**Background**

A maker of clip-on wheel weights casts zinc round spring-steel clips. Today people place the clips in the dies by hand, beside hot metal, and output depends on their pace. The maker wants a self-contained multi-slide zinc die casting cell that takes loose clips and zinc ingots and delivers finished castings into a bin.

**Goals**

- Cast at least 25 weights a minute while running. Each weight is about 30 g, 46 x 13 x 8 mm, with one clip cast in.
- Take clips in bulk, without sorting by hand. A clip is 23 mm long and 20 mm wide; its leaf is 0.8 mm thick and its hook 8 mm high.
- Never inject metal unless every clip is in place.
- Reach at least 240 bar in the metal, for sharp edges and sound castings.
- Let nobody reach the moving slides, the loading gear or the hot metal while the cell runs.

**Constraints**

- Dies are made from the plant's blanks, 63.5 mm square at the parting face.
- With its doors shut, the cell stands on 4.0 x 5.0 m and under 2.8 m.
- Dry mass is at most 4,000 kg.
- The plant supplies 400 V three-phase fused at 50 A, air at 6 bar and cooling water at 3 bar.
- A powered guard may close with no more than 75 N and 4 J, the usual safety limits.
- The cell works in shifts, in a warm foundry with zinc dust and release-agent mist. Wear parts must be replaceable on site.
- Volume is 20 cells a year.
- This is premium equipment. Uptime matters more than purchase price, but the volume can't carry expensive dedicated tooling.

**Design reasoning**

**Two weights a shot**

With one weight a shot, 25 a minute leaves 2.4 s for a cycle. I allow about 3 s for loading, shutting, injecting and opening alone, so one cavity is too slow. Two cavities give 4.8 s, and both fit on the 63.5 mm die face.

Two weights with sprue and runner weigh about 70 g. Cavities, sprue and gates cover about 1,700 mm². At 27.6 N/mm² the metal pushes the dies apart with 47 kN. I design for 71 kN.

**Four slides, because the clip has a hook**

Two die halves could form the weight, but the clips would need holding until they met. I add a top and a bottom slide. They shut first and take the hooks in pockets, each with a magnet, so the loader can leave. The left and right slides then shut, and their lands pinch the 20 mm leaf. Air leaks from a hole in each pocket until a clip covers it; without both back pressures there is no shot.

**Shutting with 71 kN from a small cylinder**

At 73 bar, a direct cylinder for even 47 kN needs a 91 mm bore and 0.25 L of oil for the left slide's 38.1 mm stroke. A double toggle with 60 mm links needs a 40 mm bore and 67 mm of rod travel, or 0.08 L. Each toggle carries 35.5 kN. On a 20 mm pin in a 24 mm long bronze bush that is 74 N/mm².

The thrust returns through the tail block, its four M12 screws at 17.8 kN each, and the bracket into a tenon in the 75 mm machine plate. Over 208 x 6 mm it bears with at most 57 N/mm². The base therefore never sees the clamp force and can be welded from tube and plate, which helps the mass limit.

The shanks are H13 and run with 0.03 mm play in a nickel-plated 42CrMo4 crosshead. The dies are 0.3 mm narrower than the channel: a die 390 K hotter than the guide grows 63.5 x 12e-6 x 390 = 0.30 mm. Ground shims between brackets and tail blocks set the preload.

**Metal that drains back**

A cold chamber needs ladling for every shot. I put the pump in the bath: an H13 gooseneck with a nitrided sleeve and a 25.4 mm plunger. The head leans back 10°, so the nozzle rises toward the die and zinc drains back to the pot.

A 50.8 mm shot cylinder pushes with 2,027 mm² x 7.3 N/mm² = 14.8 kN, or 292 bar on the plunger before friction. Past its inlet the plunger sweeps 27.4 cm³. Refilling the empty way to the die takes about 12.5, which leaves roughly 98 g with a full bath.

Two 32 mm cylinders pull the nozzle onto its seat with 9.5 kN. Metal over the whole 16 mm mouth would push back with 5.5 kN. The unit slides on two 50 mm bars with 0.4 mm play, since its saddle runs warm, and mica pads part gooseneck and saddle.

**A shot the mains can't feed**

At 3.8 m/s the shot cylinder draws 460 L/min. Pumping that directly at 73 bar takes 56 kW, beyond a 50 A supply. A 35 cm³ pump at 1,450 rpm gives 51 L/min for 6.2 kW, and two 4 L accumulators cover the peak, as a shot takes only 2,027 mm² x 60 mm = 0.12 L. Six 2.42 kW rods heat the pot. Melting 0.9 kg a minute takes about 4 kW of their 14.5.

**From loose clips to the die**

A vibrating bowl sorts the clips on a spiral ledge. A 9.7 mm narrows keeps only those with the hook at the wall, and a wiper sweeps off the rest. A linear track queues them. A dial with two opposite nests takes two clips so that their hooks point apart, as in the die. A loader lifts both on magnets and carries them 886 mm. A camera and robot could do this too, but clips of one shape don't need them.

**Making twenty a year**

- Shanks, brackets, manifolds and the thick links are machined from bar or block; the drive links are laser-cut. Shanks and pins are then hardened and ground. Die forms, the ejector's room, the plunger coupling's slot and the slits of the plunger rings are eroded.
- Base, tank, table and enclosures are sawn tube and laser-cut sheet, welded. Faces that must align are milled after welding.
- The pot is cast iron from a foam pattern, with 20 mm walls and 1.5° draft. The bell housing is sand-cast in aluminium.
- The bowl is turned from an aluminium billet and milled on five axes.
- The fence and the left panel are slotted aluminium profile with 8 mm polycarbonate.
- Cylinders, valves, pump, motor, heaters, linear guides, switchgear and feeder magnets are bought.

**Building it up**

The base is welded and stood on its feet, then takes the furnace, the upper frame and the machine plate. The gooseneck goes in with its saddle, and the guide bars pass through the saddle into the plate. Nozzle, plunger and shot cylinder follow. The crosshead is dowelled on, the brackets are screwed down, and each slide goes in complete with its toggle. Cover and ring close the head. Shields, valve stacks, power unit, cabinet, console, feeder and guards come last.

**Checked against the brief**

- 25 weights a minute: to be tested. The moves leave 1.8 s for freezing, ejecting and spraying.
- Size and weight: met as drawn. A cavity of 46 x 13 x 8 mm, less draft and corners, holds 4.5 cm³ x 6.6 g/cm³ = 30 g.
- Finished castings: missed. Air blows each shot out whole, so the weights reach the bin still on their runner. A device that breaks them off and keeps the runners apart must be worked out, within the cell's space and mass.
- Clips in bulk: to be tested, above all the narrows and wiper.
- No shot without clips: provided for by the two back-pressure switches; to be tested hot.
- 240 bar: to be tested. The 292 bar before friction leave 18% for losses.
- Nobody can reach in: missed. The right fence, left panel, side shields and rear door are there, but the front is open, and so are the way round the left panel and a gap of almost 0.2 m between the right fence and the machine, where an arm reaches the right toggle. From the right rear, an arm also gets over the 1.69 m high frame, or through its hose window, to the plunger's coupling and the hot nozzle. All four must be fenced off before the cell runs, with fences that have yet to be worked out round feeder, hoses and air tubes. The right cheek's hose window, 78 x 125 mm, takes no hose and must be shut too. The model that follows has neither these fences nor a cover for the window, which hold up its release, nor the break-off device named above, nor the ingot feeder named below.
- 63.5 mm blanks: met. All four slides take them, with the sides ground back to 63.2 mm.
- Space: met as drawn, with 3.61 x 4.40 m over anchors and switches, and about 2.5 m over the gate's air tubes. The missing fences, the break-off device and the ingot feeder must stay within the 4.0 x 5.0 m.
- 4,000 kg: 3,300 kg by estimate, without the missing fences, the break-off device and the ingot feeder; to be weighed with them.
- 50 A: met in steady running, where the busiest phase adds up to at most 14.5 + 21 + 8 + 5 = 48.5 A. That leaves 1.5 A in this phase for the ingot feeder and the break-off device, whose draw must be worked out. The pump motor starts direct on line and briefly draws several times its 14.5 A, which is to be tested with the plant's fuses.
- Air and water: the circuits are laid out for 6 and 3 bar; flows to be tested.
- Heat, dust and mist: not shown. The boxes have door seals, the cabinet a cooler and the feeder box a filter fan. Their inside temperatures must be worked out for the foundry's warmest air, and the seals and filter tested in its dust and mist.
- Powered guard: 75 N and 4 J to be tested. At 1.5 bar a 25 mm bore would give 74 N before friction, and a regulator that drifts by 2% would use up that margin. So it is set to 1.3 bar, for 491 mm² x 0.13 N/mm² = 64 N; its knob locks, and the force must be measured. Unthrottled and without friction, 64 N would reach 4 J after 63 mm. Each port of the gate cylinder therefore has a restrictor screwed into it that chokes the inflow too, as an emptied cylinder has no back pressure. They are bored to pass 491 mm² x 300 mm/s = 0.15 L/s. At that 0.3 m/s about 27 kg carries 1.2 J; 4 J would take 0.54 m/s. The speed, above all on the first stroke after the air was off and when a held gate comes free, and whether the gate still shuts reliably are to be tested.
- Wear parts: plunger, rings, nozzle tip and wear plates come out separately; times to be tested.
- Cost: not costed, nor are the patterns for pot and bell housing, the dedicated tooling named above; quotes are needed.

The bath level is the main trade-off. Once it sinks 8 mm below full, the 14 mm riser starts to empty, and each further millimetre costs about 1 g of shot. Some 35 mm down, 70 g is no longer there, which is about 20 minutes' casting. Charging opens the rear door, whose switch stops the slides, so these stops cut the daily output, and uptime is missed. As it comes before price, an ingot feeder that charges the pot behind the shut door must be worked out; it adds cost and mass.

design.py (build123d, millimetres) builds the pieces and their assembly, and ends with product, the parts list, where each made piece names the folder of its shop programs. Its other words: bodies: what moves as one, the first standing still; joins: how the copies of a body hold; joints: a tree, each at 0 in the pose drawn; stops: copies that meet at the end of a range; loops: pins that close a linkage; followers: pushed along until they touch; springs: their two ends; order: each copy with the way it comes from, and how far; show: about six seconds of the product at work; slack: loose by nature, but captive; along: threaded on before the wire is fixed; beside: lies by the product; window: a spring in windows of both bodies; tube: a soft hose that may be pinched shut; yearly: how many are made in a year; spec: the ratings, loads, sizes and flows of such a product; drives: what moves each axis; tools: tool points with their payload; harnesses: wires and cables with their ends, holds and runs, cut to length; fills: oil, gas, sand, potting or vacuum in a vessel, not drawn; tolerances: datums, sizes and fits that matter, by piece. Part 1 of 11:

FILE: design.py
"""Four-slide hot-chamber zinc die casting cell with clip feeder, power unit, cabinet, console and guards."""

from functools import cache
from math import acos, atan2, cos, degrees, hypot, radians, sin, sqrt, tan
from types import SimpleNamespace as Sizes

from build123d import *


RIGHT, LEFT, BACK, FRONT, UP, DOWN = (1, 0, 0), (-1, 0, 0), (0, 1, 0), (0, -1, 0), (0, 0, 1), (0, 0, -1)
ORIGIN, FLOOR, SIDES = (0, 0, 0), Location(), (-1, 1)
CLEAR = {3: 3.4, 4: 4.5, 5: 5.5, 6: 6.6, 8: 9, 10: 11, 12: 13.5, 16: 17.5}  # clearance holes
COUNTERBORE = {4: 8, 5: 10, 6: 11, 8: 15, 10: 18, 12: 20, 16: 26}
NUTS = {5: (8, 4.7), 6: (10, 5.2), 8: (13, 6.8), 10: (16, 8.4), 12: (18, 10.8), 16: (24, 14.8)}  # ISO 4032: across flats, height
G18, G14, G38, G12, G34, G1, G114 = 9.73, 13.16, 16.66, 20.96, 26.44, 33.25, 41.91  # ISO 228 pipe threads
PITCH = {3: 0.5, 4: 0.7, 5: 0.8, 6: 1, 8: 1.25, 10: 1.5, 12: 1.75, 16: 2, 20: 1.5, 36: 2, G18: 0.907, G14: 1.337, G38: 1.337, G12: 1.814, G34: 1.814, G1: 2.309, G114: 2.309}
O_RING, O_RING_CORD, O_RING_SEAT = 18, 2.5, 1.9  # bore, cord, depth of its recess
PLATE_EDGE = 0.4  # chamfer on the edges of the large machined plates
END_SWITCH = 10  # how far the cable outlet of a cylinder's end switches stands out

# The die head leans back. Its frame lies on the plate's face, on the nozzle axis: y up the plate, z out of it.
LEAN = 10
HEAD_Y, HEAD_Z = 338, 1235
HEAD = Pos(0, HEAD_Y, HEAD_Z) * Rot(90 - LEAN, 0, 0)
UPHILL, DOWNHILL = [(0, s * sin(radians(LEAN)), s * cos(radians(LEAN))) for s in (1, -1)]
OUTWARD, INWARD = [(0, -s * cos(radians(LEAN)), s * sin(radians(LEAN))) for s in (1, -1)]


# ---------------------------------------------------------------- Patterns and places


def span(size):
    """A size is (from, to), or a width about zero."""
    return tuple(sorted(size)) if isinstance(size, tuple) else (-size / 2, size / 2)


def both(value):
    return (-value, value)


def grid(xs, ys, zs):
    """Every combination of the coordinates; each is one number or several."""
    xs, ys, zs = [(v,) if isinstance(v, (int, float)) else v for v in (xs, ys, zs)]
    return [(x, y, z) for x in xs for y in ys for z in zs]


def polar(radius, angle, z=0):
    return (radius * cos(radians(angle)), radius * sin(radians(angle)), z)


def bolt_circle(d, count, z=0, start=45):
    return [polar(d / 2, start + 360 * k / count, z) for k in range(count)]


def facing(point, way):
    """A place whose z points along way; its y points up where it can."""
    across = Vector(UP).cross(Vector(way))
    return Plane(point, x_dir=across if across.length > 0.01 else RIGHT, z_dir=way).location


def spots(frame, points, way=UP):
    return [frame * facing(p, way) for p in (points if isinstance(points, list) else [points])]


def within(frames, points, way=UP):
    return [place for frame in frames for place in spots(frame, points, way)]


def point(frame, x=0, y=0, z=0):
    return tuple((frame * Pos(x, y, z)).position)


def heading(frame, way=UP):
    return tuple(Vector(point(frame, *way)) - frame.position)


# ---------------------------------------------------------------- Features, used inside BuildPart


def block(x, y, z, radius=0, along=Axis.Z, mode=Mode.ADD):
    """A box between limits; radius rounds the edges that run along one axis."""
    (x0, x1), (y0, y1), (z0, z1) = span(x), span(y), span(z)
    solid = Solid.make_box(x1 - x0, y1 - y0, z1 - z0, Plane((x0, y0, z0)))
    add(solid.fillet(radius, solid.edges().filter_by(along)) if radius else solid, mode=mode)


def pocket(x, y, z, radius=0, along=Axis.Z):
    block(x, y, z, radius, along, Mode.SUBTRACT)


def boss(d, points, way, length, mode=Mode.ADD):
    with Locations(*spots(FLOOR, points, way)):
        Cylinder(d / 2, length, align=(Align.CENTER, Align.CENTER, Align.MIN), mode=mode)


def drill(d, points, way, depth):
    boss(d, points, way, depth, Mode.SUBTRACT)


def counterbore(screw, points, way, depth, sunk):
    drill(CLEAR[screw], points, way, depth)
    drill(COUNTERBORE[screw], points, way, sunk)


def lead_in(d, points, way, size=1):
    """A 45 degree chamfer at the mouth of a bore."""
    for place in spots(FLOOR, points, way):
        turned([(0, 0), (d / 2 + size, 0), (d / 2, size), (0, size)], place, Mode.SUBTRACT)


def o_ring_seat(at, way):
    drill(O_RING + 2 * O_RING_CORD, at, way, O_RING_SEAT)


def hexagon(flats, at, way, length, mode=Mode.ADD):
    with BuildSketch(Plane(facing(at, way))) as outline:
        RegularPolygon(flats / 2, 6, major_radius=False)
    extrude(outline.sketch, length, dir=way, mode=mode)


def prism(plane, corners, depth, radius=0, mode=Mode.ADD):
    """An outline on a plane, extruded between two limits along its normal."""
    start, end = span(depth)
    with BuildSketch(plane.offset(start)) as outline:
        Polygon(*corners, align=None)
        if radius:
            fillet(outline.vertices(), radius)
    extrude(outline.sketch, end - start, dir=plane.z_dir, mode=mode)


def octagon(x, y, cut_x, cut_y):
    half = [(x - cut_x, -y), (x, cut_y - y), (x, y - cut_y), (x - cut_x, y)]
    return half + [(-u, -v) for u, v in half]


def turned(profile, place=FLOOR, mode=Mode.ADD):
    """A profile of (radius, z), revolved about the z of a place."""
    with BuildSketch(Plane(place * Plane.XZ.location)) as section:
        Polygon(*profile, align=None)
    revolve(section.sketch, Axis(place.position, heading(place)), mode=mode)


def stepped(start, *steps):
    """Cylinders along z, one on the other: (diameter, z where it ends)."""
    for d, end in steps:
        boss(d, (0, 0, start), UP, end - start)
        start = end


def groove(root, rim, z):
    """A turned groove between two diameters and two heights."""
    low, high = span(z)
    turned([(root / 2, low), (rim / 2, low), (rim / 2, high), (root / 2, high)], mode=Mode.SUBTRACT)


def spanner_flats(across, z):
    for side in SIDES:
        pocket((side * across / 2, side * across), 2 * across, z)


def bush(outside, bore, length, lead, oil_groove):
    """With a lead-in for the press at each end and a groove for the lubricant."""
    rim, edge = outside / 2, outside / 2 - lead * tan(radians(20))
    turned([(bore / 2, 0), (edge, 0), (rim, lead), (rim, length - lead), (edge, length), (bore / 2, length)])
    groove(bore + 1, bore, ((length - oil_groove) / 2, (length + oil_groove) / 2))


def box_tube(width, height, wall, length):
    """Rectangular hollow section along z."""
    with BuildSketch() as section:
        RectangleRounded(width, height, 2 * wall)
        RectangleRounded(width - 2 * wall, height - 2 * wall, wall, mode=Mode.SUBTRACT)
    extrude(section.sketch, length)


def tie_holes(places, wall):
    # a pair for each cable tie
    for at in places:
        drill(6, [point(at, 0, y) for y in both(7)], heading(at, DOWN), wall)


def bend_radius(t):
    return t if t < 6 else 1.5 * t


def folded(plane, path, t, depth):
    """Sheet whose one face follows a path, the metal on its left."""
    points = [Vector(p) for p in path]
    runs = [(b - a).normalized() for a, b in zip(points, points[1:])]
    lefts = [Vector(-run.Y, run.X) for run in runs]
    mitres = [lefts[0], *[(a + b) / (1 + a.dot(b)) for a, b in zip(lefts, lefts[1:])], lefts[-1]]
    others = [p + mitre * t for p, mitre in zip(points, mitres)]
    start, end = span(depth)
    with BuildSketch(plane.offset(start)) as section:
        Polygon(*[(p.X, p.Y) for p in points + others[::-1]], align=None)
        for k in range(1, len(points) - 1):
            inner, outer = (others[k], points[k]) if runs[k - 1].cross(runs[k]).Z > 0 else (points[k], others[k])
            fillet(section.vertices().sort_by_distance(inner)[0], bend_radius(t))
            fillet(section.vertices().sort_by_distance(outer)[0], bend_radius(t) + t)
    extrude(section.sketch, end - start, dir=plane.z_dir)


def channel(width, height):
    """The path of a U."""
    return [(-width / 2, height), (-width / 2, 0), (width / 2, 0), (width / 2, height)]


def pan(width, length, height, t):
    """A sheet on z = 0 with four sides folded up."""
    folded(Plane.YZ, channel(length, height), t, width - 4 * t)
    folded(Plane.XZ, channel(width, height), t, length - 4 * t)


def bent(d, path, radius, wall=0):
    """Rod or tube along straight runs joined by bends."""
    with BuildLine() as line:
        FilletPolyline(*path, radius=radius)
    with BuildSketch(Plane(path[0], z_dir=Vector(path[1]) - Vector(path[0]))) as section:
        Circle(d / 2)
        if wall:
            Circle(d / 2 - wall, mode=Mode.SUBTRACT)
    sweep(section.sketch, line.wire())


# ---------------------------------------------------------------- Standard parts


@cache
def make_cap_screw(d, length):
    """ISO 4762."""
    head, key = {3: (5.5, 2.5), 4: (7, 3), 5: (8.5, 4), 6: (10, 5), 8: (13, 6), 10: (16, 8), 12: (18, 10), 16: (24, 14)}[d]
    with BuildPart() as piece:
        stepped(-length, (d, 0), (head, d))
        hexagon(key, (0, 0, d), DOWN, d / 2, Mode.SUBTRACT)
    return piece.part


@cache
def make_nut(d):
    """ISO 4032."""
    flats, height = NUTS[d]
    with BuildPart() as piece:
        hexagon(flats, ORIGIN, UP, height)
        drill(d, ORIGIN, UP, height)
    return piece.part


@cache
def make_o_ring():
    with BuildPart() as piece:
        Torus((O_RING + O_RING_CORD) / 2, O_RING_CORD / 2)
    return piece.part


def screw_plug(thread, length, collar, key):
    """DIN 908, with a bonded seal under its collar."""
    stepped(-length, (thread, 0), (collar, 5))
    hexagon(key, (0, 0, 5), DOWN, 6, Mode.SUBTRACT)


def hose_end(thread, hose, length):
    """Straight hose end: a stud below z = 0, a hexagon and a crimped ferrule."""
    stepped(-round(thread / 2), (thread, 0), (hose - 2, length / 2), (hose + 3, length))
    hexagon(round(thread + 5), ORIGIN, UP, length / 4)


def hose_elbow(thread, hose, height, reach):
    """Swept 90 degree hose end: the stud below z = 0, the ferrule along x."""
    stepped(-round(thread / 2), (thread, 0))
    hexagon(round(thread + 5), ORIGIN, UP, height / 3)
    bent(hose - 4, [ORIGIN, (0, 0, height), (reach - 2, 0, height)], height / 2)
    boss(hose + 3, (reach, 0, height), LEFT, reach / 2)


def tie_rod_cylinder(square, barrel, ties, tie, length, rod, room):
    """ISO 6020-2 body along z, its rod face on z = 0; room is how far the rod goes in."""
    head = round(0.6 * square)
    block(square, square, (0, head), 4)
    block(square, square, (length - head, length), 4)
    boss(barrel, ORIGIN, UP, length)
    boss(tie, grid(both(ties / 2), both(ties / 2), head), UP, length - head + tie + 2)
    for nut in grid(both(ties / 2), both(ties / 2), length):
        hexagon(NUTS[tie][0], nut, UP, tie)
    drill(rod + 0.1, ORIGIN, UP, room)


def switch_outlet(place):
    """Where the lead of a cylinder's built-in end switches leaves it."""
    turned([(0, -1), (5, -1), (5, END_SWITCH / 2), (3.5, END_SWITCH), (0, END_SWITCH)], place)


def levelling_foot(d, height, stud_top):
    """A pad with a swivel boss and an M16 stud."""
    turned([(0, 0), (d / 2 - 3, 0), (d / 2, 3), (d / 2, height - 8), (d / 2 - 10, height), (24, height + 4), (16, height + 16), (0, height + 16)])
    hexagon(22, (0, 0, height + 16), UP, 10)
    stepped(height, (16, stud_top))


# ---------------------------------------------------------------- Base and upper frame

BASE_HALF, BASE_FRONT, BASE_LENGTH = 425, -25, 1500
BASE_UNDER, BASE_TOP, BASE_POST, BASE_SKIN, BASE_CAP = 100, 685, 100, 5, 20
BASE_SIDE = BASE_HALF - BASE_POST / 2  # middle of a side frame
BASE_MID = BASE_FRONT + BASE_LENGTH / 2
BASE_BAY = BASE_LENGTH - 2 * BASE_POST
BASE_HEIGHT = BASE_TOP - BASE_CAP - BASE_UNDER
OUTER_WALL, BASE_RAIL = 8, 80
BASE_INSIDE = BASE_HALF - OUTER_WALL - BASE_RAIL - BASE_SKIN  # to the inner skins
BASE_FEET = grid(both(462), (0, 1450), 0)
FOOT_PLATE, OUTER_SKIN = 12, 450
PEDESTAL, PEDESTAL_Y, PEDESTAL_LENGTH = 80, 290, 824
BEARER_YS, BEARER_TOP = (520, 1150), 645  # under the furnace
FURNACE_SCREW_X = 272
UPPER_CROSS_TUBE, CROSS_TUBE_TIES = facing((-BASE_INSIDE, 205, 565), RIGHT), [Pos(60, 213, 595), Pos(150, 195, 595)]
SOLE_FRONT, SOLE_LENGTH, SOLE = 332, 1128, 20
SOLE_SCREW_YS = (760, 1100, 1442)
CHEEK, CHEEK_BACK, FRAME_TOP, REAR_POST_Y = 40, 720, 1690, 1380
FRAME_FOOT = BASE_TOP + SOLE
REAR_POSTS = spots(FLOOR, grid(both(BASE_SIDE), REAR_POST_Y, FRAME_FOOT))
REAR_POST_TIES = {cable: facing(at, way) * Rot(0, 0, 90) for way, ties in (
    (RIGHT, {"pot": (40, -18, 95), "nozzle": (40, 0, 195), "probes": (40, 18, 295), "door": (40, 18, 560), "air": (40, 0, 895)}),
    (BACK, {"stop": (-18, 40, 215), "low": (0, 40, 295), "high": (0, 40, 895)})) for cable, at in ties.items()}
PLATE_WIDTH, PLATE, PLATE_TOP = 800, 75, 460
PLATE_SCREW_YS = (-400, -160, 160, 400)
KEYWAY, NOZZLE_OPENING = 12, 110
KEYWAYS = [((side * 120, side * 420), (y - KEYWAY / 2, y + KEYWAY / 2)) for y in (-285, -205, 350) for side in SIDES]  # for attachments
HEAD_PLATES = grid(-295, (290, -400), 0)  # warning plate and type plate
BAR, BAR_X, BAR_Y, BRIDGE_Z = 50, 170, 110, -1050  # guide bars of the injection unit
JUNCTION_Y, JUNCTION_Z, JUNCTION_SCREWS = 226, 443, (both(110), both(80))
WALL_SCREW_YS = (100, 200)
MANIFOLD_ARM_Y, MANIFOLD_ARM_ZS = 620, (1066, 1561)
SHOT_ARM_Y, SHOT_ARM_Z = 1060, FRAME_TOP - 80
BOOM_LEAN, BOOM_LENGTH = 45, 450
BOOM = Pos(150, 520, FRAME_TOP + 40) * Rot(-BOOM_LEAN, 0, 0)
GUARD_BRACKET, GUARD_BRACKET_X, GUARD_BRACKET_Y = 15, 405, 420
PIPE_Y, PIPE_Z, PIPE_SCREWS = 505, 320, both(80)  # the oil pipes cross the left side frame here
WATER_Y, WATER_Z, WATER_SCREWS = 1260, 410, both(90)
OILER_Y, HUB_X = 1060, -80


def plate_back(z):
    """The y of the leaning plate's back at a height."""
    return HEAD_Y + PLATE / cos(radians(LEAN)) + (z - HEAD_Z) * tan(radians(LEAN))


def pipe_window(height):
    pocket((PIPE_Y - BASE_MID - 16, PIPE_Y - BASE_MID + 16), (height - 65, height + 65), OUTER_WALL, 10)


@cache
def make_base_post():
    with BuildPart() as piece:
        box_tube(BASE_POST, BASE_POST, 5, BASE_HEIGHT)
    return piece.part


@cache
def make_base_rail():
    with BuildPart() as piece:
        box_tube(BASE_RAIL, 120, 5, BASE_BAY)
    return piece.part


@cache
def make_inner_skin():
    with BuildPart() as piece:
        block(BASE_BAY, (0, BASE_HEIGHT), BASE_SKIN)
        pipe_window(PIPE_Z - BASE_UNDER)
    return piece.part


@cache
def make_outer_skin():
    with BuildPart() as piece:
        block(BASE_BAY, (-OUTER_SKIN, 0), OUTER_WALL)
        ys, zs = JUNCTION_SCREWS
        drill(8, grid([JUNCTION_Y - BASE_MID + y for y in ys], [JUNCTION_Z - BASE_TOP + BASE_CAP + z for z in zs], OUTER_WALL), DOWN, 2 * OUTER_WALL)
        pipe_window(PIPE_Z - BASE_TOP + BASE_CAP)
        drill(6, grid(PIPE_Y - BASE_MID, [PIPE_Z - BASE_TOP + BASE_CAP + z for z in PIPE_SCREWS], OUTER_WALL), DOWN, 2 * OUTER_WALL)
        drill(6, grid([WATER_Y - BASE_MID + y for y in WATER_SCREWS], WATER_Z - BASE_TOP + BASE_CAP, OUTER_WALL), DOWN, 2 * OUTER_WALL)
    return piece.part


@cache
def make_base_cap():
    with BuildPart() as piece:
        block(BASE_POST, (0, BASE_LENGTH), (-BASE_CAP, 0), 10)
        drill(12, grid(0, [y - BASE_FRONT for y in SOLE_SCREW_YS], 0), DOWN, BASE_CAP)
        drill(8, grid(0, [y - BASE_FRONT for y in WALL_SCREW_YS], 0), DOWN, BASE_CAP)
    return piece.part


@cache
def make_foot_plate():
    with BuildPart() as piece:
        block((-142, 24), (-30, 280), FOOT_PLATE, 6)
        drill(16, (0, 0, FOOT_PLATE), DOWN, 2 * FOOT_PLATE)
    return piece.part


@cache
def make_low_cross_tube():
    with BuildPart() as piece:
        box_tube(100, 150, 5, 2 * BASE_INSIDE)
    return piece.part


@cache
def make_upper_cross_tube():
    with BuildPart() as piece:
        box_tube(60, 60, 4, 2 * BASE_INSIDE)
        tie_holes([UPPER_CROSS_TUBE.inverse() * at for at in CROSS_TUBE_TIES], 4)
    return piece.part


@cache
def make_square_cross_tube():
    # two of them bear the furnace
    with BuildPart() as piece:
        box_tube(100, 100, 10, 2 * BASE_INSIDE)
        drill(10, grid(0, 50, [BASE_INSIDE + x for x in both(FURNACE_SCREW_X)]), FRONT, 14)
    return piece.part


@cache
def make_pedestal_tube():
    with BuildPart() as piece:
        box_tube(PEDESTAL, PEDESTAL, 6, PEDESTAL_LENGTH)
    return piece.part


@cache
def make_pedestal_pad():
    with BuildPart() as piece:
        block(295, PEDESTAL, (0, 20))
    return piece.part


@cache
def make_pedestal_cap():
    with BuildPart() as piece:
        block(PEDESTAL - 2, PEDESTAL - 2, (0, 5), 10)
    return piece.part


@cache
def make_machine_foot():
    with BuildPart() as piece:
        levelling_foot(128, 24, 213)
    return piece.part


@cache
def make_frame_sole():
    with BuildPart() as piece:
        block(BASE_POST, (0, SOLE_LENGTH), (0, SOLE), 6)
        drill(CLEAR[12], grid(0, [y - SOLE_FRONT for y in SOLE_SCREW_YS], 0), UP, SOLE)
    return piece.part


@cache
def make_frame_cheek():
    # its front edge is milled to the plate's lean
    with BuildPart() as piece:
        knee = BASE_TOP + PEDESTAL + 10
        corners = [(plate_back(knee), FRAME_FOOT), (CHEEK_BACK, FRAME_FOOT), (CHEEK_BACK, FRAME_TOP), (plate_back(FRAME_TOP), FRAME_TOP), (plate_back(knee), knee)]
        prism(Plane.YZ, [(y - CHEEK_BACK, z - FRAME_FOOT) for y, z in corners], CHEEK)
        drill(16, [point(Pos(0, -CHEEK_BACK, -FRAME_FOOT) * HEAD, 0, y, -PLATE) for y in PLATE_SCREW_YS], INWARD, 36)
        drill(10, grid(-CHEEK / 2, [MANIFOLD_ARM_Y - CHEEK_BACK + y for y in (0, 50)], [z - FRAME_FOOT for z in MANIFOLD_ARM_ZS]), RIGHT, CHEEK)
        drill(8, [(-CHEEK / 2, y - CHEEK_BACK, SHIELD_Z + z - FRAME_FOOT) for _, y, z in SHIELD_SCREWS[:2]], RIGHT, CHEEK)
        pocket(CHEEK, (-228, -150), (690, 815), 25, Axis.X)  # for hoses
    return piece.part


@cache
def make_frame_rail():
    with BuildPart() as piece:
        box_tube(80, 160, 10, REAR_POST_Y - 40 - CHEEK_BACK)
        drill(10, grid(40, both(40), [SHOT_ARM_Y - CHEEK_BACK + y for y in (50, 100)]), LEFT, 14)
        drill(6, grid(0, 80, [OILER_Y - CHEEK_BACK + y for y in both(35)]), FRONT, 14)
    return piece.part


@cache
def make_rear_post():
    with BuildPart() as piece:
        box_tube(80, 80, 5, FRAME_TOP - FRAME_FOOT)
        tie_holes(REAR_POST_TIES.values(), 5)
        for side in SIDES:
            drill(8, (side * 40, 0, SHIELD_Z - FRAME_FOOT), (-side, 0, 0), 8)
        drill(6, REAR_POST_TAPS[1:], LEFT, 8)
    return piece.part


@cache
def make_frame_cross_tube():
    with BuildPart() as piece:
        box_tube(160, 40, 5, 2 * GUARD_BRACKET_X + 120)
        drill(5, grid(-80, 0, [GUARD_BRACKET_X + 60 + HUB_X + x for x in both(50)]), RIGHT, 8)
    return piece.part


@cache
def make_bar_bridge():
    # carries the rear ends of the guide bars
    with BuildPart() as piece:
        block(2 * BASE_SIDE - 80, 100, (0, 30))
        drill(BAR, grid(both(BAR_X), 0, 0), UP, 30)
        lead_in(BAR, grid(both(BAR_X), 0, 0), UP, 2)
    return piece.part


@cache
def make_hose_boom():
    with BuildPart() as piece:
        box_tube(50, 50, 5, BOOM_LENGTH + 30)
        split(bisect_by=Plane(Pos(0, 0, 30) * Rot(BOOM_LEAN, 0, 0)))
        drill(5, grid(0, -25, (150, 450)), BACK, 8)
    return piece.part


@cache
def make_wiring_duct():
    with BuildPart() as piece:
        block(40, (-40, 0), (0, 400), 2)
        pocket(36, (-38, -2), (0, 400))
        drill(CLEAR[5], grid(0, 0, (50, 350)), FRONT, 3)
        drill(10, grid(0, -40, (50, 350)), BACK, 3)
    return piece.part


@cache
def make_guard_bracket():
    # carries the fence from the top of the frame
    with BuildPart() as piece:
        prism(Plane.XY, [(-45, 0), (60, 0), (180, 125), (180, 226), (-45, 226)], GUARD_BRACKET, 4)
        drill(CLEAR[6], grid((50, 130), 206, -GUARD_BRACKET / 2), UP, GUARD_BRACKET)
    return piece.part


@cache
def make_machine_plate():
    with BuildPart() as piece:
        low = (BASE_TOP + PEDESTAL - HEAD_Z) / cos(radians(LEAN))  # the foot is bevelled to stand on the pedestal
        prism(Plane.YZ, [(low, 0), (PLATE_TOP, 0), (PLATE_TOP, -PLATE), (low + PLATE * tan(radians(LEAN)), -PLATE)], PLATE_WIDTH)
        chamfer(piece.edges() - piece.faces().sort_by(Axis.Y)[0].edges(), PLATE_EDGE)
        drill(NOZZLE_OPENING, ORIGIN, DOWN, PLATE)
        for xs, ys in KEYWAYS:
            pocket(xs, ys, (-KEYWAY / 2, 0), 5)
        counterbore(16, grid(both(BASE_SIDE), PLATE_SCREW_YS, 0), DOWN, PLATE, 20)
        drill(36, grid(both(BAR_X), BAR_Y, -PLATE), UP, 46)
        drill(16, grid(both(280), PLATE_TOP, -PLATE / 2), FRONT, 36)  # for lifting eyes
        plate_holes()
    return piece.part


# ---------------------------------------------------------------- Crosshead, slides, toggles and die
# A slide's pieces have x outward from the nozzle axis, as they stand with the die shut, and z from the slide's middle.

DIE, SLIDE_PLAY = 63.5, 0.03
SHANK = DIE - SLIDE_PLAY
DIE_BLOCK, TONGUE_WIDTH = DIE - 0.3, DIE - 0.1  # only the shanks bear in the guide: a die has room to run 390 K warmer, its tongue behind the waterway 130 K
SHANK_NOSE = SHANK - 0.2  # the nose that the die warms is ground back, with room for 315 K; behind it the shank runs under 30 K over the guide, and has play for 41
CHANNEL_FLOOR, WEAR_PLATE = 30, 6
DIE_BACK = CHANNEL_FLOOR + WEAR_PLATE
SLIDE_Z, GUIDE_TOP = DIE_BACK + DIE / 2, DIE_BACK + DIE
BRACKET_FLOOR = CHANNEL_FLOOR - SLIDE_Z - 2
GUIDE_X, GUIDE_Y, COVER, RING = 200, 150, 12, 20
GUIDE_SCREWS, GUIDE_SCREW_SUNK = grid(both(125), both(85), GUIDE_TOP), GUIDE_TOP - 40
DOWEL, DOWEL_LENGTH = 14, 45
DOWEL_SEAT, DOWEL_SIZE, DOWEL_SLIP = 13.98, 14.015, 14.06  # reamed under size for the press fit; the pin in m6; reamed over size where it only locates, by more than the holes' distances scatter
GUIDE_DOWELS, DOWEL_ZONE = [(80, -125, 0), (-80, 125, 0)], 0.035  # their places, and the position tolerance of their holes
COVER_SCREWS = grid(both(140), both(50), GUIDE_TOP) + grid(both(55), both(106), GUIDE_TOP)
WEAR_LENGTH, WEAR_SCREWS, WEAR_SCREW_SUNK = 118, (-90, -20), 4.2  # from the outer end of a channel
OIL_GROOVE, OIL_GROOVE_DEPTH = 4, 0.8
ROOT, FORK_ROOT = 0.5, 2  # radii in the inside corners of hardened pieces
END_PLAY, PIN_PLAY, PIN_HEAD = 0.2, 0.04, 3
TONGUE, DIE_SCREW_SUNK = 22, 9  # a die's step under the lip of its shank
SHANK_NECK = 8.5  # radius between a shank and its crossbar
TENON, TENON_HEIGHT = (50, 80), 6  # under a bracket, from the guide's end: it takes the clamp force into the plate
TENON_PLAY = 0.3  # at its inner flank: the bracket is screwed down with the outer one bearing
SHIM = 3  # ground at fitting: the thinner it is, the more preload
LINK_BUSH, LINK_BUSH_PRESS = 24, 0.04
GLAND_SPIGOT, GLAND_PLAY = 6, 0.04
# Double toggles. line: the links' distance from the axis; yoke: that of the rod yoke's pins; front: the shank's pins; lug: half a link's width;
# strap, strap_at: the switch bridge's width, and how far it lies behind the straight toggles' knees; thread, pitch, stud, gland: rod end and spigot of ISO 6020-2.
MAIN = Sizes(link=60, line=62, yoke=14, pin=20, lug=16, eye=LINK_BUSH, groove=12, small=10, small_groove=8, leaf=12, thin=6, face=0, die=45, nose=85, neck=215, front=258,
             start=GUIDE_X, end=423, inside=82, outside=104, tail=40, screw=12, rod=18, thread=14, pitch=1.5, stud=18, gland=30, square=63, ties=41.7, tie=8, length=185, ring=222, bridge=27, strap=22, strap_at=38)
CORE = Sizes(link=32, line=38, yoke=10, pin=10, lug=10, eye=10, groove=8, small=6, small_groove=5, leaf=8, thin=5, face=DIE / 2, die=66, nose=90, neck=159, front=180,
             start=GUIDE_Y, end=278, inside=52, outside=70, tail=25, screw=10, rod=12, thread=10, pitch=1.25, stud=14, gland=24, square=40, ties=28.3, tie=5, length=120, ring=172, bridge=18, strap=12, strap_at=21)
# The dies meet 0.25 before the main toggles are straight, at a fold of 3.7 degrees. From there to 71 kN the rod pushes 2.5 kN at most, with friction 0.1 in the pins.
# The clamp force bends a main pin to 280 N/mm2, 610 at its oil hole, and loads its bush with 74.
# The core slides shut first, on the clips, and are shimmed to leave the main dies their running play.
SHORT_STROKE, LONG_STROKE = 19, 38.1
E_CLIPS = {12: (23, 1.3, 18), 8: (16, 1, 12), 5: (11, 0.7, 8)}  # DIN 6799 by groove: outside, thickness, largest shaft
EJECTOR_STROKE, EJECTOR_MOST, EJECTOR_Z, EJECTOR_YS = 12.7, 18.29, 11, (-21, 0, 21)  # the stop screw sets the stroke, from 9.53 up
EJECTOR_ROOM, EJECTOR_PLATE, EJECTOR_HEIGHT, KNOCKOUT = (72, 138), 28, 14, DOWEL
EJECTOR_PIN, EJECTOR_PIN_BODY, EJECTOR_PIN_STUD, EJECTOR_PIN_SHOULDER = 4, 4.9, 6, 45
EJECTOR_X = EJECTOR_ROOM[1] - EJECTOR_PLATE / 2
EJECTOR_SPRING = EJECTOR_ROOM[1] - EJECTOR_ROOM[0] - EJECTOR_PLATE - EJECTOR_STROKE
EJECTOR_COIL, EJECTOR_WIRE, EJECTOR_COILS, EJECTOR_SPRING_FREE = 13.2, 1.3, 10, 46  # 38 long at rest, 19.7 at the longest stroke, 16.9 solid; 220 to 570 N/mm2 as set
EJECTOR_HOME = EJECTOR_X - KNOCKOUT / 2 - 0.05  # the end of the cover's slot: it pushes the ejector home as the die shuts, if the springs have not
CAVITY_Y, CAVITY_WIDTH, CAVITY_LENGTH, CAVITY_DRAFT = 13, 13, 46, 3  # two 30 g wheel weights
VENT, VENT_WIDTH, VENT_Z = 0.04, 3, 27.5
EJECTOR_CAVITY, COVER_CAVITY = 5, 3  # the deeper half keeps the shot
WATERWAY, WATERWAY_LENGTH, WATERWAY_LEAN, WATER_PORT_DEPTH = 5, 56, 15, 9
WATER_PORTS = grid(MAIN.die - 16, both(13), DIE_BLOCK / 2)
NOZZLE_SEAT = 4
# A clip is a leaf with a hook at one end. Its leaf lies in the parting plane, with the tip in the cavity; its hook lies in a core die, toward the ejector's side
CLIP, CLIP_LEAF, CLIP_HEIGHT, CLIP_TIP, CLIP_END = 20, 0.8, 8, 15, 38  # width, thickness, height of the hook; its two ends from the nozzle axis
CLIP_PLAY, CLIP_LEAD_IN, CLIP_MAGNET = 0.1, 1.5, (6, 3)
CLIP_LAND, CLIP_PINCH = CLIP + 0.04, 0.01  # the lands leave half a vent's gap at each edge of the leaf, and each bites into its face
HOOK_ROOM, HOOK_ROOM_FLOOR, HOOK_ROOM_CORNER = 44, SLIDE_Z - CLIP / 2 - 4, 11  # the hooks ride out with the ejector die, to 36.2 at the shortest ejector stroke
# Air at 0.5 bar leaks from a hole in each hook pocket until a clip covers it; without both back pressures there is no shot
GAUGE_PORT, GAUGE_WAY, GAUGE_HOLE, GAUGE_HOLE_Z = 47, 3, 1.5, 6.5
RING_TIE = Pos(190, -122, RING) * Rot(0, 0, -58)
HOOK_MAGNETS = [(CLIP_END, hand * (CLIP_HEIGHT - CLIP_LEAF) / 2, 0) for hand in (1, -1)]  # in the top and the bottom core die
# Two air jets in the channel's floor stand behind the ejected weights, and blow the shot out through the cover's window with 2.1 N each.
# It leaves at 2.2 m/s at most, and meets the catch tray's front wall 50 under its top
BLAST, BLAST_GALLERY, BLAST_Z, BLAST_PORT_DEPTH = 1.8, 4, 15, 9
BLASTS = grid(EJECTOR_STROKE - LONG_STROKE - (EJECTOR_CAVITY - COVER_CAVITY) / 2, both(CAVITY_Y + CAVITY_WIDTH / 2), CHANNEL_FLOOR)
BLAST_PORTS = grid((-83, -105), -GUIDE_Y, BLAST_Z)
EJECTOR_CORNER = 1
OILER_PLACES = [HEAD * Pos(x, y, 0) * Rot(0, 0, 180 * (y < 0)) for x, y in ((-270, 205), (270, 205), (190, -245), (-150, 290))]
JETS = [HEAD * Pos(x, y, GUIDE_TOP + RING) * Rot(0, 0, turn) for x, y, turn in ((-90, 160, 0), (-90, -160, 150), (90, -160, 180))]
OILER_OUTLETS, OILER_SCREWS = grid(range(-39, 40, 13), -47, 11), both(53)
COVER_OIL_HOLES = grid(both(140), 22, COVER) + grid(-22, (-112, 98), COVER)
COVER_GROOVES = [((x - 24, y), (x + 24, y)) for x, y, _ in COVER_OIL_HOLES[:2]] + [((x, y), (-x, y)) for x, y, _ in COVER_OIL_HOLES[2:]]  # they spread the oil over the shanks


def slide(name, size, turn, stroke):
    """A slide and the pins of its toggle, as drawn: open."""
    fold = acos(1 - stroke / (2 * size.link))
    knee = (size.front + size.link + stroke / 2, size.line - size.link * sin(fold))
    yoke = (knee[0] + sqrt((size.line - size.yoke) ** 2 - (knee[1] - size.yoke) ** 2), size.yoke)
    frame = HEAD * Rot(0, 0, turn) * Pos(0, 0, SLIDE_Z)
    return Sizes(name=name, size=size, stroke=stroke, frame=frame, shank=frame * Pos(stroke, 0, 0), knee=knee, yoke=yoke,
                 front=(size.front + stroke, size.line), rear=(size.front + 2 * size.link, size.line), travel=yoke[0] - size.front - size.link,
                 cylinder=frame * facing((size.end + size.tail, 0, 0), RIGHT), rod=frame * Pos(yoke[0], 0, 0))


MAINS = [slide("left", MAIN, 180, LONG_STROKE), slide("right", MAIN, 0, SHORT_STROKE)]
CORES = [slide("top", CORE, 90, SHORT_STROKE), slide("bottom", CORE, 270, SHORT_STROKE)]
SLIDES = MAINS + CORES
# A slide opens until its piston meets the cap. The right one's rod is longer by this much, and a tube as long stops its piston short of the head
STOP_TUBE = round(MAINS[0].travel - MAINS[1].travel)
MAIN_CYLINDER = f"hydraulic cylinder ISO 6020-2 40/18 x 70, MX5, rod end M14 x 1.5, with end switch; the right one with stop tube {STOP_TUBE} and rod extension {STOP_TUBE}"
MAIN_FRAMES, CORE_FRAMES = [s.frame for s in MAINS], [s.frame for s in CORES]
WEAR_PLATES = [s.frame * Pos(s.size.start, 0, CHANNEL_FLOOR - SLIDE_Z) for s in SLIDES]
EJECTOR = MAINS[0].shank * Pos(EJECTOR_X - EJECTOR_STROKE, 0, EJECTOR_Z)
EJECTOR_STOP_X = EJECTOR_X + LONG_STROKE - EJECTOR_STROKE + KNOCKOUT / 2
RING_X, RING_Y = 240, 195
STOP_THREAD = (40, 25)  # for the ejector stop screw: how far inside the ring it begins, length
RING_SCREWS = grid(both(MAIN.ring), both(93), GUIDE_TOP) + grid(both(61), both(CORE.ring), GUIDE_TOP)
CYLINDER_PORTS = [s.cylinder * facing((0, s.size.square / 2, z), BACK) for s in SLIDES for z in (0.3 * s.size.square + 2, s.size.length - 0.3 * s.size.square)]
CYLINDER_ELBOWS = [port * Rot(0, 0, turn) for port, turn in zip(CYLINDER_PORTS, (0, 0, -60, -60, 55, 90, 150, 120))]
DIE_PORTS = within([s.shank for s in MAINS], WATER_PORTS)
SWITCH_PLACES = [s.frame * Pos(s.size.front + s.size.link, 0, DIE / 2) for s in SLIDES]
SWITCH_SHEET, SWITCH_TOP, SWITCH_INSET, SWITCH_TONGUE = 3, 23, 4, 18
SWITCHES = [at * Pos(0, s.size.yoke - SWITCH_INSET, s.size.bridge + SWITCH_SHEET) * Rot(0, 0, -90) for at, s in zip(SWITCH_PLACES, SLIDES)]


def pin_places(slides, *pins, z=0):
    return [s.frame * Pos(getattr(s, pin)[0], side * getattr(s, pin)[1], z) for s in slides for pin in pins for side in SIDES]


def link_places(slides, start, end, levels):
    places = []
    for s in slides:
        (x0, y0), (x1, y1) = getattr(s, start), getattr(s, end)
        places += [s.frame * Pos(x0, side * y0, z) * Rot(0, 0, side * degrees(atan2(y1 - y0, x1 - x0))) for side in SIDES for z in levels]
    return places


def fork(size):
    """Half the height over the rear links."""
    return 2 * size.leaf + END_PLAY


def fork_root(size):
    """Where the fork of a shank begins."""
    return size.front - size.lug - 2


def stack(size):
    """Half the height over the drive links."""
    return fork(size) + END_PLAY + size.thin


def wall_middle(size):
    return (size.inside + size.outside) / 2


def bracket_screws(size, z):
    return grid((size.start + 25, min(size.end, PLATE_WIDTH / 2) - 25), both(size.inside - 22), z)


def tail_screws(size, x):
    return grid(x, both(wall_middle(size)), both(18))


def cylinder_screws(size, x):
    return grid(x, both(size.ties / 2), both(size.ties / 2))


def die_screws(size, z):
    return grid(size.die + TONGUE / 2, both(11.5), z)


def tenon(size, play=0):
    return (size.start + TENON[0] + play, size.start + TENON[1])


def plate_holes():
    """The machine plate's holes and keyways for what it carries."""
    drill(12, [(x, y, 0) for x, y, _ in GUIDE_SCREWS], DOWN, 28)
    drill(DOWEL_SEAT, GUIDE_DOWELS, DOWN, DOWEL_LENGTH / 2 + 1.5)
    for s in SLIDES:
        drill(s.size.screw, [point(HEAD.inverse() * s.frame, *p) for p in bracket_screws(s.size, -SLIDE_Z)], DOWN, 28)
        near, far = tenon(s.size)
        reach = s.size.outside + 12
        prism(Plane(HEAD.inverse() * s.frame), [(near, -reach), (far, -reach), (far, reach), (near, reach)], (-SLIDE_Z - TENON_HEIGHT - 1, -SLIDE_Z), 11, Mode.SUBTRACT)
    drill(5, [point(HEAD.inverse() * place, x) for place in OILER_PLACES for x in OILER_SCREWS], DOWN, 14)
    drill(8, [(x + dx, BAR_Y + dy, -PLATE) for x in both(CARRIAGE_X) for dx, dy, _ in CARRIAGE_SCREWS], UP, 20)


def toggle_bracket(size):
    end = size.end - SHIM
    block((size.start + 1, end), 2 * size.outside, (-SLIDE_Z, DIE / 2))
    block(tenon(size, TENON_PLAY), 2 * size.outside, (-SLIDE_Z - TENON_HEIGHT, -SLIDE_Z))
    pocket((size.start, end), 2 * size.inside, (BRACKET_FLOOR, DIE))
    counterbore(size.screw, bracket_screws(size, CHANNEL_FLOOR - SLIDE_Z), DOWN, CHANNEL_FLOOR, 16)
    drill(size.screw, tail_screws(size, end), LEFT, 25)
    drill(10, grid(size.ring, both(wall_middle(size)), DIE / 2), DOWN, 22)
    drill(5, grid(size.front + size.link + size.strap_at, both(wall_middle(size)), DIE / 2), DOWN, 13)


def preload_shim(size):
    """Lies on both walls of the bracket, and lifts out over the lugs once the screws are drawn."""
    block((size.end - SHIM, size.end), 2 * size.outside, DIE + 4, 4, Axis.X)
    pocket((size.end - SHIM, size.end), 2 * size.inside, (-DIE, 20), 4, Axis.X)
    drill(CLEAR[size.screw], tail_screws(size, size.end), LEFT, SHIM)


def tail_block(size):
    """Takes the toggles' thrust, and carries the cylinder."""
    rear = size.front + 2 * size.link
    block((size.end, size.end + size.tail), 2 * size.outside, DIE + 4, 4, Axis.X)
    for y in both(size.line):
        block((rear, size.end), (y - size.lug, y + size.lug), 2 * size.leaf)
    boss(2 * size.lug, grid(rear, both(size.line), -size.leaf), UP, 2 * size.leaf)
    drill(size.eye, grid(rear, both(size.line), -size.leaf), UP, 2 * size.leaf)
    drill(size.gland, (size.end, 0, 0), RIGHT, size.tail)
    drill(CLEAR[size.screw], tail_screws(size, size.end), RIGHT, size.tail)
    counterbore(size.tie, cylinder_screws(size, size.end), RIGHT, size.tail, size.tie)


def shank(size):
    end, root = size.front + size.lug, size.neck - SHANK_NECK
    block((size.neck, end), 2 * (size.line + size.lug), 2 * fork(size), 6)
    block((root, size.neck), SHANK + 2 * SHANK_NECK, 2 * fork(size))
    drill(2 * SHANK_NECK, grid(root, both(SHANK / 2 + SHANK_NECK), -DIE / 2), UP, DIE)
    block((size.nose, size.neck + ROOT), SHANK, SHANK)
    block((size.die, size.nose), SHANK_NOSE, SHANK_NOSE)
    for side in SIDES:
        pocket((size.neck, end), DIE, (side * fork(size), side * DIE), ROOT, Axis.Y)
    pocket((fork_root(size), end + FORK_ROOT), 200, 2 * (size.leaf + END_PLAY), FORK_ROOT, Axis.Y)
    drill(size.pin, grid(size.front, both(size.line), -DIE / 2), UP, DIE)
    pocket((size.face, size.die + TONGUE), DIE, (-DIE, 0), ROOT, Axis.Y)
    counterbore(8, die_screws(size, DIE / 2), DOWN, DIE / 2, DIE_SCREW_SUNK)


def die_block(size):
    block((size.face, size.die), DIE_BLOCK, DIE_BLOCK)
    block((size.die, size.die + TONGUE - 0.5), TONGUE_WIDTH, (-DIE_BLOCK / 2, 0))
    drill(8, die_screws(size, 0), DOWN, 24)


def magnet_seat(points, way, sunk=0):
    drill(CLIP_MAGNET[0] + 0.1, points, way, CLIP_MAGNET[1] + sunk)


def core_die(magnet):
    """A pocket with a lead-in takes the clip's hook, and a magnet in its floor keeps it there when the loader leaves."""
    die_block(CORE)
    y, width, height = magnet[1], CLIP_HEIGHT + 2 * CLIP_PLAY, CLIP_LAND
    pocket((CORE.face, CLIP_END), (y - width / 2, y + width / 2), height)
    with BuildSketch(Plane.YZ.offset(CORE.face)) as mouth, Locations((y, 0)):
        Rectangle(width + 2 * CLIP_LEAD_IN, height + 2 * CLIP_LEAD_IN)
    extrude(mouth.sketch, 2 * CLIP_LEAD_IN, taper=30, mode=Mode.SUBTRACT)
    magnet_seat(magnet, RIGHT)
    drill(5, (GAUGE_PORT, y, DIE_BLOCK / 2), DOWN, 8)
    drill(GAUGE_WAY, (GAUGE_PORT, y, DIE_BLOCK / 2), DOWN, DIE_BLOCK / 2 - GAUGE_HOLE_Z + 2)
    drill(GAUGE_HOLE, (CLIP_END, y, GAUGE_HOLE_Z), RIGHT, GAUGE_PORT - CLIP_END)


def blast_galleries():
    """Mouth, way and length of the slanted holes from the ports to the air jets."""
    galleries = []
    for port, (x, y, _) in zip(BLAST_PORTS, BLASTS):
        run = Vector(x, y, BLAST_Z) - Vector(port)
        galleries.append((port, tuple(run.normalized()), round(run.length) + BLAST_GALLERY))
    return galleries


def waterways():
    """Mouth and way of two slanted holes that run from the ports to meet behind the cavities."""
    lean = radians(WATERWAY_LEAN)
    return [((x, y + side * WATER_PORT_DEPTH / 2 * tan(lean), z), (0, -side * sin(lean), -cos(lean))) for side, (x, y, z) in zip(SIDES, WATER_PORTS)]


def die_half(depth):
    """Half of the nozzle seat, sprue, runner, gates and two cavities, and a waterway."""
    die_block(MAIN)
    turned([(0, -DIE / 2), (4 + NOZZLE_SEAT, -DIE / 2), (2.5, NOZZLE_SEAT + 1.5 - DIE / 2), (3, 15), (1, 17), (0, 17)], mode=Mode.SUBTRACT)
    runner = CAVITY_Y - 2
    turned([(0, -runner), (1, -runner), (2.2, 3 - runner), (2.2, runner - 3), (1, runner), (0, runner)], Rot(90, 0, 0), Mode.SUBTRACT)
    for side in SIDES:
        with BuildPart(mode=Mode.PRIVATE) as cavity:
            with BuildSketch(Plane.YZ) as outline, Locations((side * (CAVITY_Y + CAVITY_WIDTH / 2), 0)):
                RectangleRounded(CAVITY_WIDTH, CAVITY_LENGTH, 4)
            extrude(outline.sketch, depth, taper=CAVITY_DRAFT)
            fillet(cavity.edges().group_by(Axis.X)[-1], 1.5)
        add(cavity.part, mode=Mode.SUBTRACT)
        pocket((0, 0.5), (side * (CAVITY_Y - 8), side * (CAVITY_Y + 3)), 10, 2, Axis.X)  # gate
        pocket((0, CLIP_LEAF / 2 - CLIP_PINCH), (side * (CAVITY_Y + CAVITY_WIDTH / 2), side * DIE), CLIP_LAND)  # the land that seals on the clip's leaf
    for mouth, way in waterways():
        turned([(0, 0), (WATERWAY / 2, 0), (WATERWAY / 2, WATERWAY_LENGTH), (0, WATERWAY_LENGTH + 0.3 * WATERWAY)], facing(mouth, way), Mode.SUBTRACT)
    drill(G18, WATER_PORTS, DOWN, WATER_PORT_DEPTH)


def toggle_link(length, eyes, bores, thickness):
    with BuildSketch(Plane.XY.offset(-thickness / 2)) as outline:
        with Locations((length / 2, 0)):
            SlotCenterToCenter(length, eyes)
        for x, bore in zip((0, length), bores):
            with Locations((x, 0)):
                Circle(bore / 2, mode=Mode.SUBTRACT)
    extrude(outline.sketch, thickness)


def forked_link(size):
    """Two leaves on a web; they take the tail block's lug and the front link between them."""
    toggle_link(size.link, 2 * size.lug, (size.pin, size.pin), 2 * fork(size))
    for x in (0, size.link):
        pocket((x - 1.25 * size.lug, x + 1.25 * size.lug), 2 * size.lug, 2 * (size.leaf + END_PLAY), FORK_ROOT, Axis.Y)


def toggle_pin(d, clip, half_grip):
    """Headed, with a grinding relief and a groove for a DIN 6799 clip."""
    under, shaft, head, top = -half_grip - E_CLIPS[clip][1] - 0.05, (d - PIN_PLAY) / 2, d / 2 + 2, half_grip + PIN_HEAD
    tip = min(shaft, E_CLIPS[clip][2] / 2)
    step = [(tip, -half_grip), (shaft, -half_grip)] if tip < shaft else []
    turned([(0, under - 3), (tip - 0.5, under - 3), (tip, under - 2), *step, (shaft, half_grip), (head, half_grip), (head, top - 0.5), (head - 0.5, top), (0, top)])
    groove(clip, d, (under, -half_grip))
    groove(d - 0.6, d, (half_grip - 1.5, half_grip))


def oiled_pin(size, half_grip):
    """An M5 swivel fitting in the head feeds the middle of the eye."""
    toggle_pin(size.pin, size.groove, half_grip)
    drill(5, (0, 0, half_grip + PIN_HEAD), DOWN, 8)
    drill(2.5, (0, 0, half_grip + PIN_HEAD), DOWN, half_grip + PIN_HEAD + 2)
    drill(2, (-size.pin, 0, 0), RIGHT, 2 * size.pin)


def rod_yoke(size):
    block((-size.small, 3 * size.small), 2 * (size.yoke + size.small), 2 * fork(size), size.small / 2)
    drill(size.small, grid(0, both(size.yoke), -DIE / 2), UP, DIE)
    drill(size.thread, (3 * size.small, 0, 0), LEFT, size.stud + 6)


def clamp_cylinder(size):
    tie_rod_cylinder(size.square, round(0.75 * size.square), size.ties, size.tie, size.length, size.rod, size.length - 20)
    drill(size.tie, grid(both(size.ties / 2), both(size.ties / 2), 0), UP, 3 * size.tie)
    drill(G14, clamp_ports(size), FRONT, 9)
    boss(size.gland - GLAND_PLAY, ORIGIN, DOWN, GLAND_SPIGOT)
    drill(size.rod + 0.1, ORIGIN, DOWN, GLAND_SPIGOT)
    x, _, z = point(open_switch(size))
    block((x, -size.square / 3), size.ties + size.tie + 4, (z - 10, z + 10), 2)
    switch_outlet(open_switch(size))


def clamp_ports(size):
    return grid(0, size.square / 2, (0.3 * size.square + 2, size.length - 0.3 * size.square))


def open_switch(size):
    """Clamped on a cylinder's tie rods, where it finds the piston's magnet in the last 2 mm of opening."""
    return facing((-size.square / 2 - 4, 0, size.length - 0.6 * size.square - 14), LEFT)


def recess(outline, depth, way):
    """With a radius round its floor."""
    cut = extrude(outline, depth, dir=way, mode=Mode.PRIVATE).solid()
    add(cut.fillet(ROOT, cut.faces().sort_by(Axis(ORIGIN, way))[-1].edges()), mode=Mode.SUBTRACT)


def oil_groove(start, end, z, way):
    """A milled groove between two points of the face at z."""
    with BuildSketch(Plane.XY.offset(z)) as outline:
        SlotCenterPoint((Vector(start) + Vector(end)) / 2, end, OIL_GROOVE)
    recess(outline.sketch, OIL_GROOVE_DEPTH, way)


def wear_grooves(screws):
    return [((x, -24), (x + 16, 24)) for x in range(screws[0] + 14, screws[1] - 24, 26)]


def switch_bridge(size):
    """Holds the switch that sees the head of a yoke pin when the toggles are straight; the knees' oil lines rise beside its tongue."""
    rise = size.inside - 10
    folded(Plane.YZ, [(-size.outside, 0), (-rise, 0), (-rise, size.bridge), (rise, size.bridge), (rise, 0), (size.outside, 0)], SWITCH_SHEET,
           (size.strap_at - size.strap / 2, size.strap_at + size.strap / 2))
    y, half = size.yoke - SWITCH_INSET, SWITCH_TONGUE / 3
    prism(Plane.XY.offset(size.bridge), [(0, y - half), (size.strap_at, -half), (size.strap_at, half), (0, y + half)], (0, SWITCH_SHEET))
    boss(SWITCH_TONGUE, (0, y, size.bridge), UP, SWITCH_SHEET)
    drill(12, (0, y, size.bridge), UP, SWITCH_SHEET)
    drill(CLEAR[5], grid(size.strap_at, both(wall_middle(size)), 0), UP, SWITCH_SHEET)


@cache
def make_crosshead_guide():
    with BuildPart() as piece:
        prism(Plane.XY, octagon(GUIDE_X, GUIDE_Y, 70, 44), (0, GUIDE_TOP))
        pocket(2 * GUIDE_X, DIE, (CHANNEL_FLOOR, GUIDE_TOP))
        pocket(DIE, 2 * GUIDE_Y, (CHANNEL_FLOOR, GUIDE_TOP))
        drill(50, ORIGIN, UP, CHANNEL_FLOOR)
        counterbore(12, GUIDE_SCREWS, DOWN, GUIDE_TOP, GUIDE_SCREW_SUNK)
        drill(DOWEL_SLIP, GUIDE_DOWELS, UP, DOWEL_LENGTH / 2 + 1.5)
        drill(8, COVER_SCREWS, DOWN, 20)
        drill(4, [point(HEAD.inverse() * at, x) for at in WEAR_PLATES for x in WEAR_SCREWS], DOWN, 14)
        pocket((-HOOK_ROOM, 0), 2 * HOOK_ROOM, (HOOK_ROOM_FLOOR, GUIDE_TOP), HOOK_ROOM_CORNER)
        drill(12, grid(both(105), GUIDE_Y, GUIDE_TOP / 2), FRONT, 26)  # for lifting eyes
        drill(G18, BLAST_PORTS, BACK, BLAST_PORT_DEPTH)
        for mouth, way, length in blast_galleries():
            drill(BLAST_GALLERY, mouth, way, length)
        drill(BLAST, BLASTS, DOWN, CHANNEL_FLOOR - BLAST_Z)
    return piece.part

@cache
def make_dowel_pin():
    # two locate the crosshead, and the third is the ejector's knockout pin
    with BuildPart() as piece:
        stepped(0, (DOWEL_SIZE, DOWEL_LENGTH))
        chamfer(piece.edges().filter_by(GeomType.CIRCLE), 0.8)
    return piece.part


@cache
def make_wear_plate():
    # each is ground at fitting, to give its own shank the play under the cover
    with BuildPart() as piece:
        block((-WEAR_LENGTH, 0), DIE - 0.5, (0, WEAR_PLATE))
        counterbore(4, grid(WEAR_SCREWS, 0, WEAR_PLATE), DOWN, WEAR_PLATE, WEAR_SCREW_SUNK)
        for ends in wear_grooves(WEAR_SCREWS):
            oil_groove(*ends, WEAR_PLATE, DOWN)
    return piece.part


@cache
def make_crosshead_cover():
    with BuildPart() as piece:
        prism(Plane.XY, octagon(172, 122, 45, 45), (0, COVER))
        pocket(190, 150, (0, COVER), 20)
        pocket((-180, -EJECTOR_HOME), KNOCKOUT + 4, (0, COVER), 6)
        drill(CLEAR[8], [(x, y, 0) for x, y, _ in COVER_SCREWS], UP, COVER)
        drill(5, COVER_OIL_HOLES, DOWN, COVER)
        for ends in COVER_GROOVES:
            oil_groove(*ends, 0, UP)
    return piece.part


@cache
def make_reinforcing_ring():
    # ties the four brackets together
    with BuildPart() as piece:
        prism(Plane.XY, octagon(RING_X, RING_Y, 140, 88), (0, RING))
        prism(Plane.XY, octagon(175, 125, 45, 45), (0, RING), 10, Mode.SUBTRACT)
        counterbore(10, [(x, y, RING) for x, y, _ in RING_SCREWS], DOWN, RING, 10)
        drill(10, (-RING_X, 0, RING / 2), RIGHT, 70)
        drill(CLEAR[10], (-RING_X, 0, RING / 2), RIGHT, STOP_THREAD[0])
        tie_holes([RING_TIE], RING)
        drill(5, [point(HEAD.inverse() * jet, x, 0, -GUIDE_TOP) for jet in JETS for x in both(16)], DOWN, 14)
    return piece.part


@cache
def make_main_bracket():
    with BuildPart() as piece:
        toggle_bracket(MAIN)
    return piece.part


@cache
def make_core_bracket():
    with BuildPart() as piece:
        toggle_bracket(CORE)
    return piece.part


@cache
def make_main_shim():
    with BuildPart() as piece:
        preload_shim(MAIN)
    return piece.part


@cache
def make_core_shim():
    with BuildPart() as piece:
        preload_shim(CORE)
    return piece.part


@cache
def make_link_bush():
    # the press closes its bore to the pin's nominal size
    with BuildPart() as piece:
        bush(LINK_BUSH + LINK_BUSH_PRESS, MAIN.pin + LINK_BUSH_PRESS, 2 * MAIN.leaf, 1.5, 3)
    return piece.part


@cache
def make_main_tail_block():
    with BuildPart() as piece:
        tail_block(MAIN)
    return piece.part


@cache
def make_core_tail_block():
    with BuildPart() as piece:
        tail_block(CORE)
    return piece.part


@cache
def make_ejector_shank():
    with BuildPart() as piece:
        shank(MAIN)
        pocket(EJECTOR_ROOM, DIE, (EJECTOR_Z - EJECTOR_HEIGHT / 2, EJECTOR_Z + EJECTOR_HEIGHT / 2), EJECTOR_CORNER, Axis.Y)
        with BuildSketch(Plane.XY.offset(DIE)) as slot, Locations((EJECTOR_X - 9.5, 0)):
            RectangleRounded(37, KNOCKOUT + 0.2, 6)
        recess(slot.sketch, DIE - EJECTOR_Z, DOWN)
        drill(5.2, grid(MAIN.die, EJECTOR_YS, EJECTOR_Z), RIGHT, 40)
    return piece.part


@cache
def make_plain_shank():
    with BuildPart() as piece:
        shank(MAIN)
    return piece.part


@cache
def make_core_shank():
    with BuildPart() as piece:
        shank(CORE)
    return piece.part


@cache
def make_ejector_die():
    with BuildPart() as piece:
        die_half(EJECTOR_CAVITY)
        drill(EJECTOR_PIN, grid(0, EJECTOR_YS, EJECTOR_Z), RIGHT, MAIN.die)
    return piece.part


@cache
def make_cover_die():
    # only this half has vents: they turn a corner, run 18 long and open against the core dies' faces
    with BuildPart() as piece:
        die_half(COVER_CAVITY)
        for side in SIDES:
            near, far = CAVITY_Y + 4, CAVITY_Y + 4 + VENT_WIDTH
            pocket((0, VENT), (side * near, side * far), (CAVITY_LENGTH / 2 - 1, VENT_Z))
            pocket((0, VENT), (side * near, side * DIE), (VENT_Z - VENT_WIDTH / 2, VENT_Z + VENT_WIDTH / 2))
    return piece.part


@cache
def make_top_core_die():
    with BuildPart() as piece:
        core_die(HOOK_MAGNETS[0])
    return piece.part


@cache
def make_bottom_core_die():
    with BuildPart() as piece:
        core_die(HOOK_MAGNETS[1])
    return piece.part


@cache
def make_main_front_link():
    with BuildPart() as piece:
        toggle_link(MAIN.link, 2 * MAIN.lug, (MAIN.eye, MAIN.eye), 2 * MAIN.leaf)
    return piece.part


@cache
def make_main_rear_link():
    with BuildPart() as piece:
        forked_link(MAIN)
    return piece.part


@cache
def make_main_drive_link():
    with BuildPart() as piece:
        toggle_link(MAIN.line - MAIN.yoke, MAIN.pin + 7, (MAIN.small, MAIN.pin), MAIN.thin)
    return piece.part


@cache
def make_core_front_link():
    with BuildPart() as piece:
        toggle_link(CORE.link, 2 * CORE.lug, (CORE.eye, CORE.eye), 2 * CORE.leaf)
    return piece.part
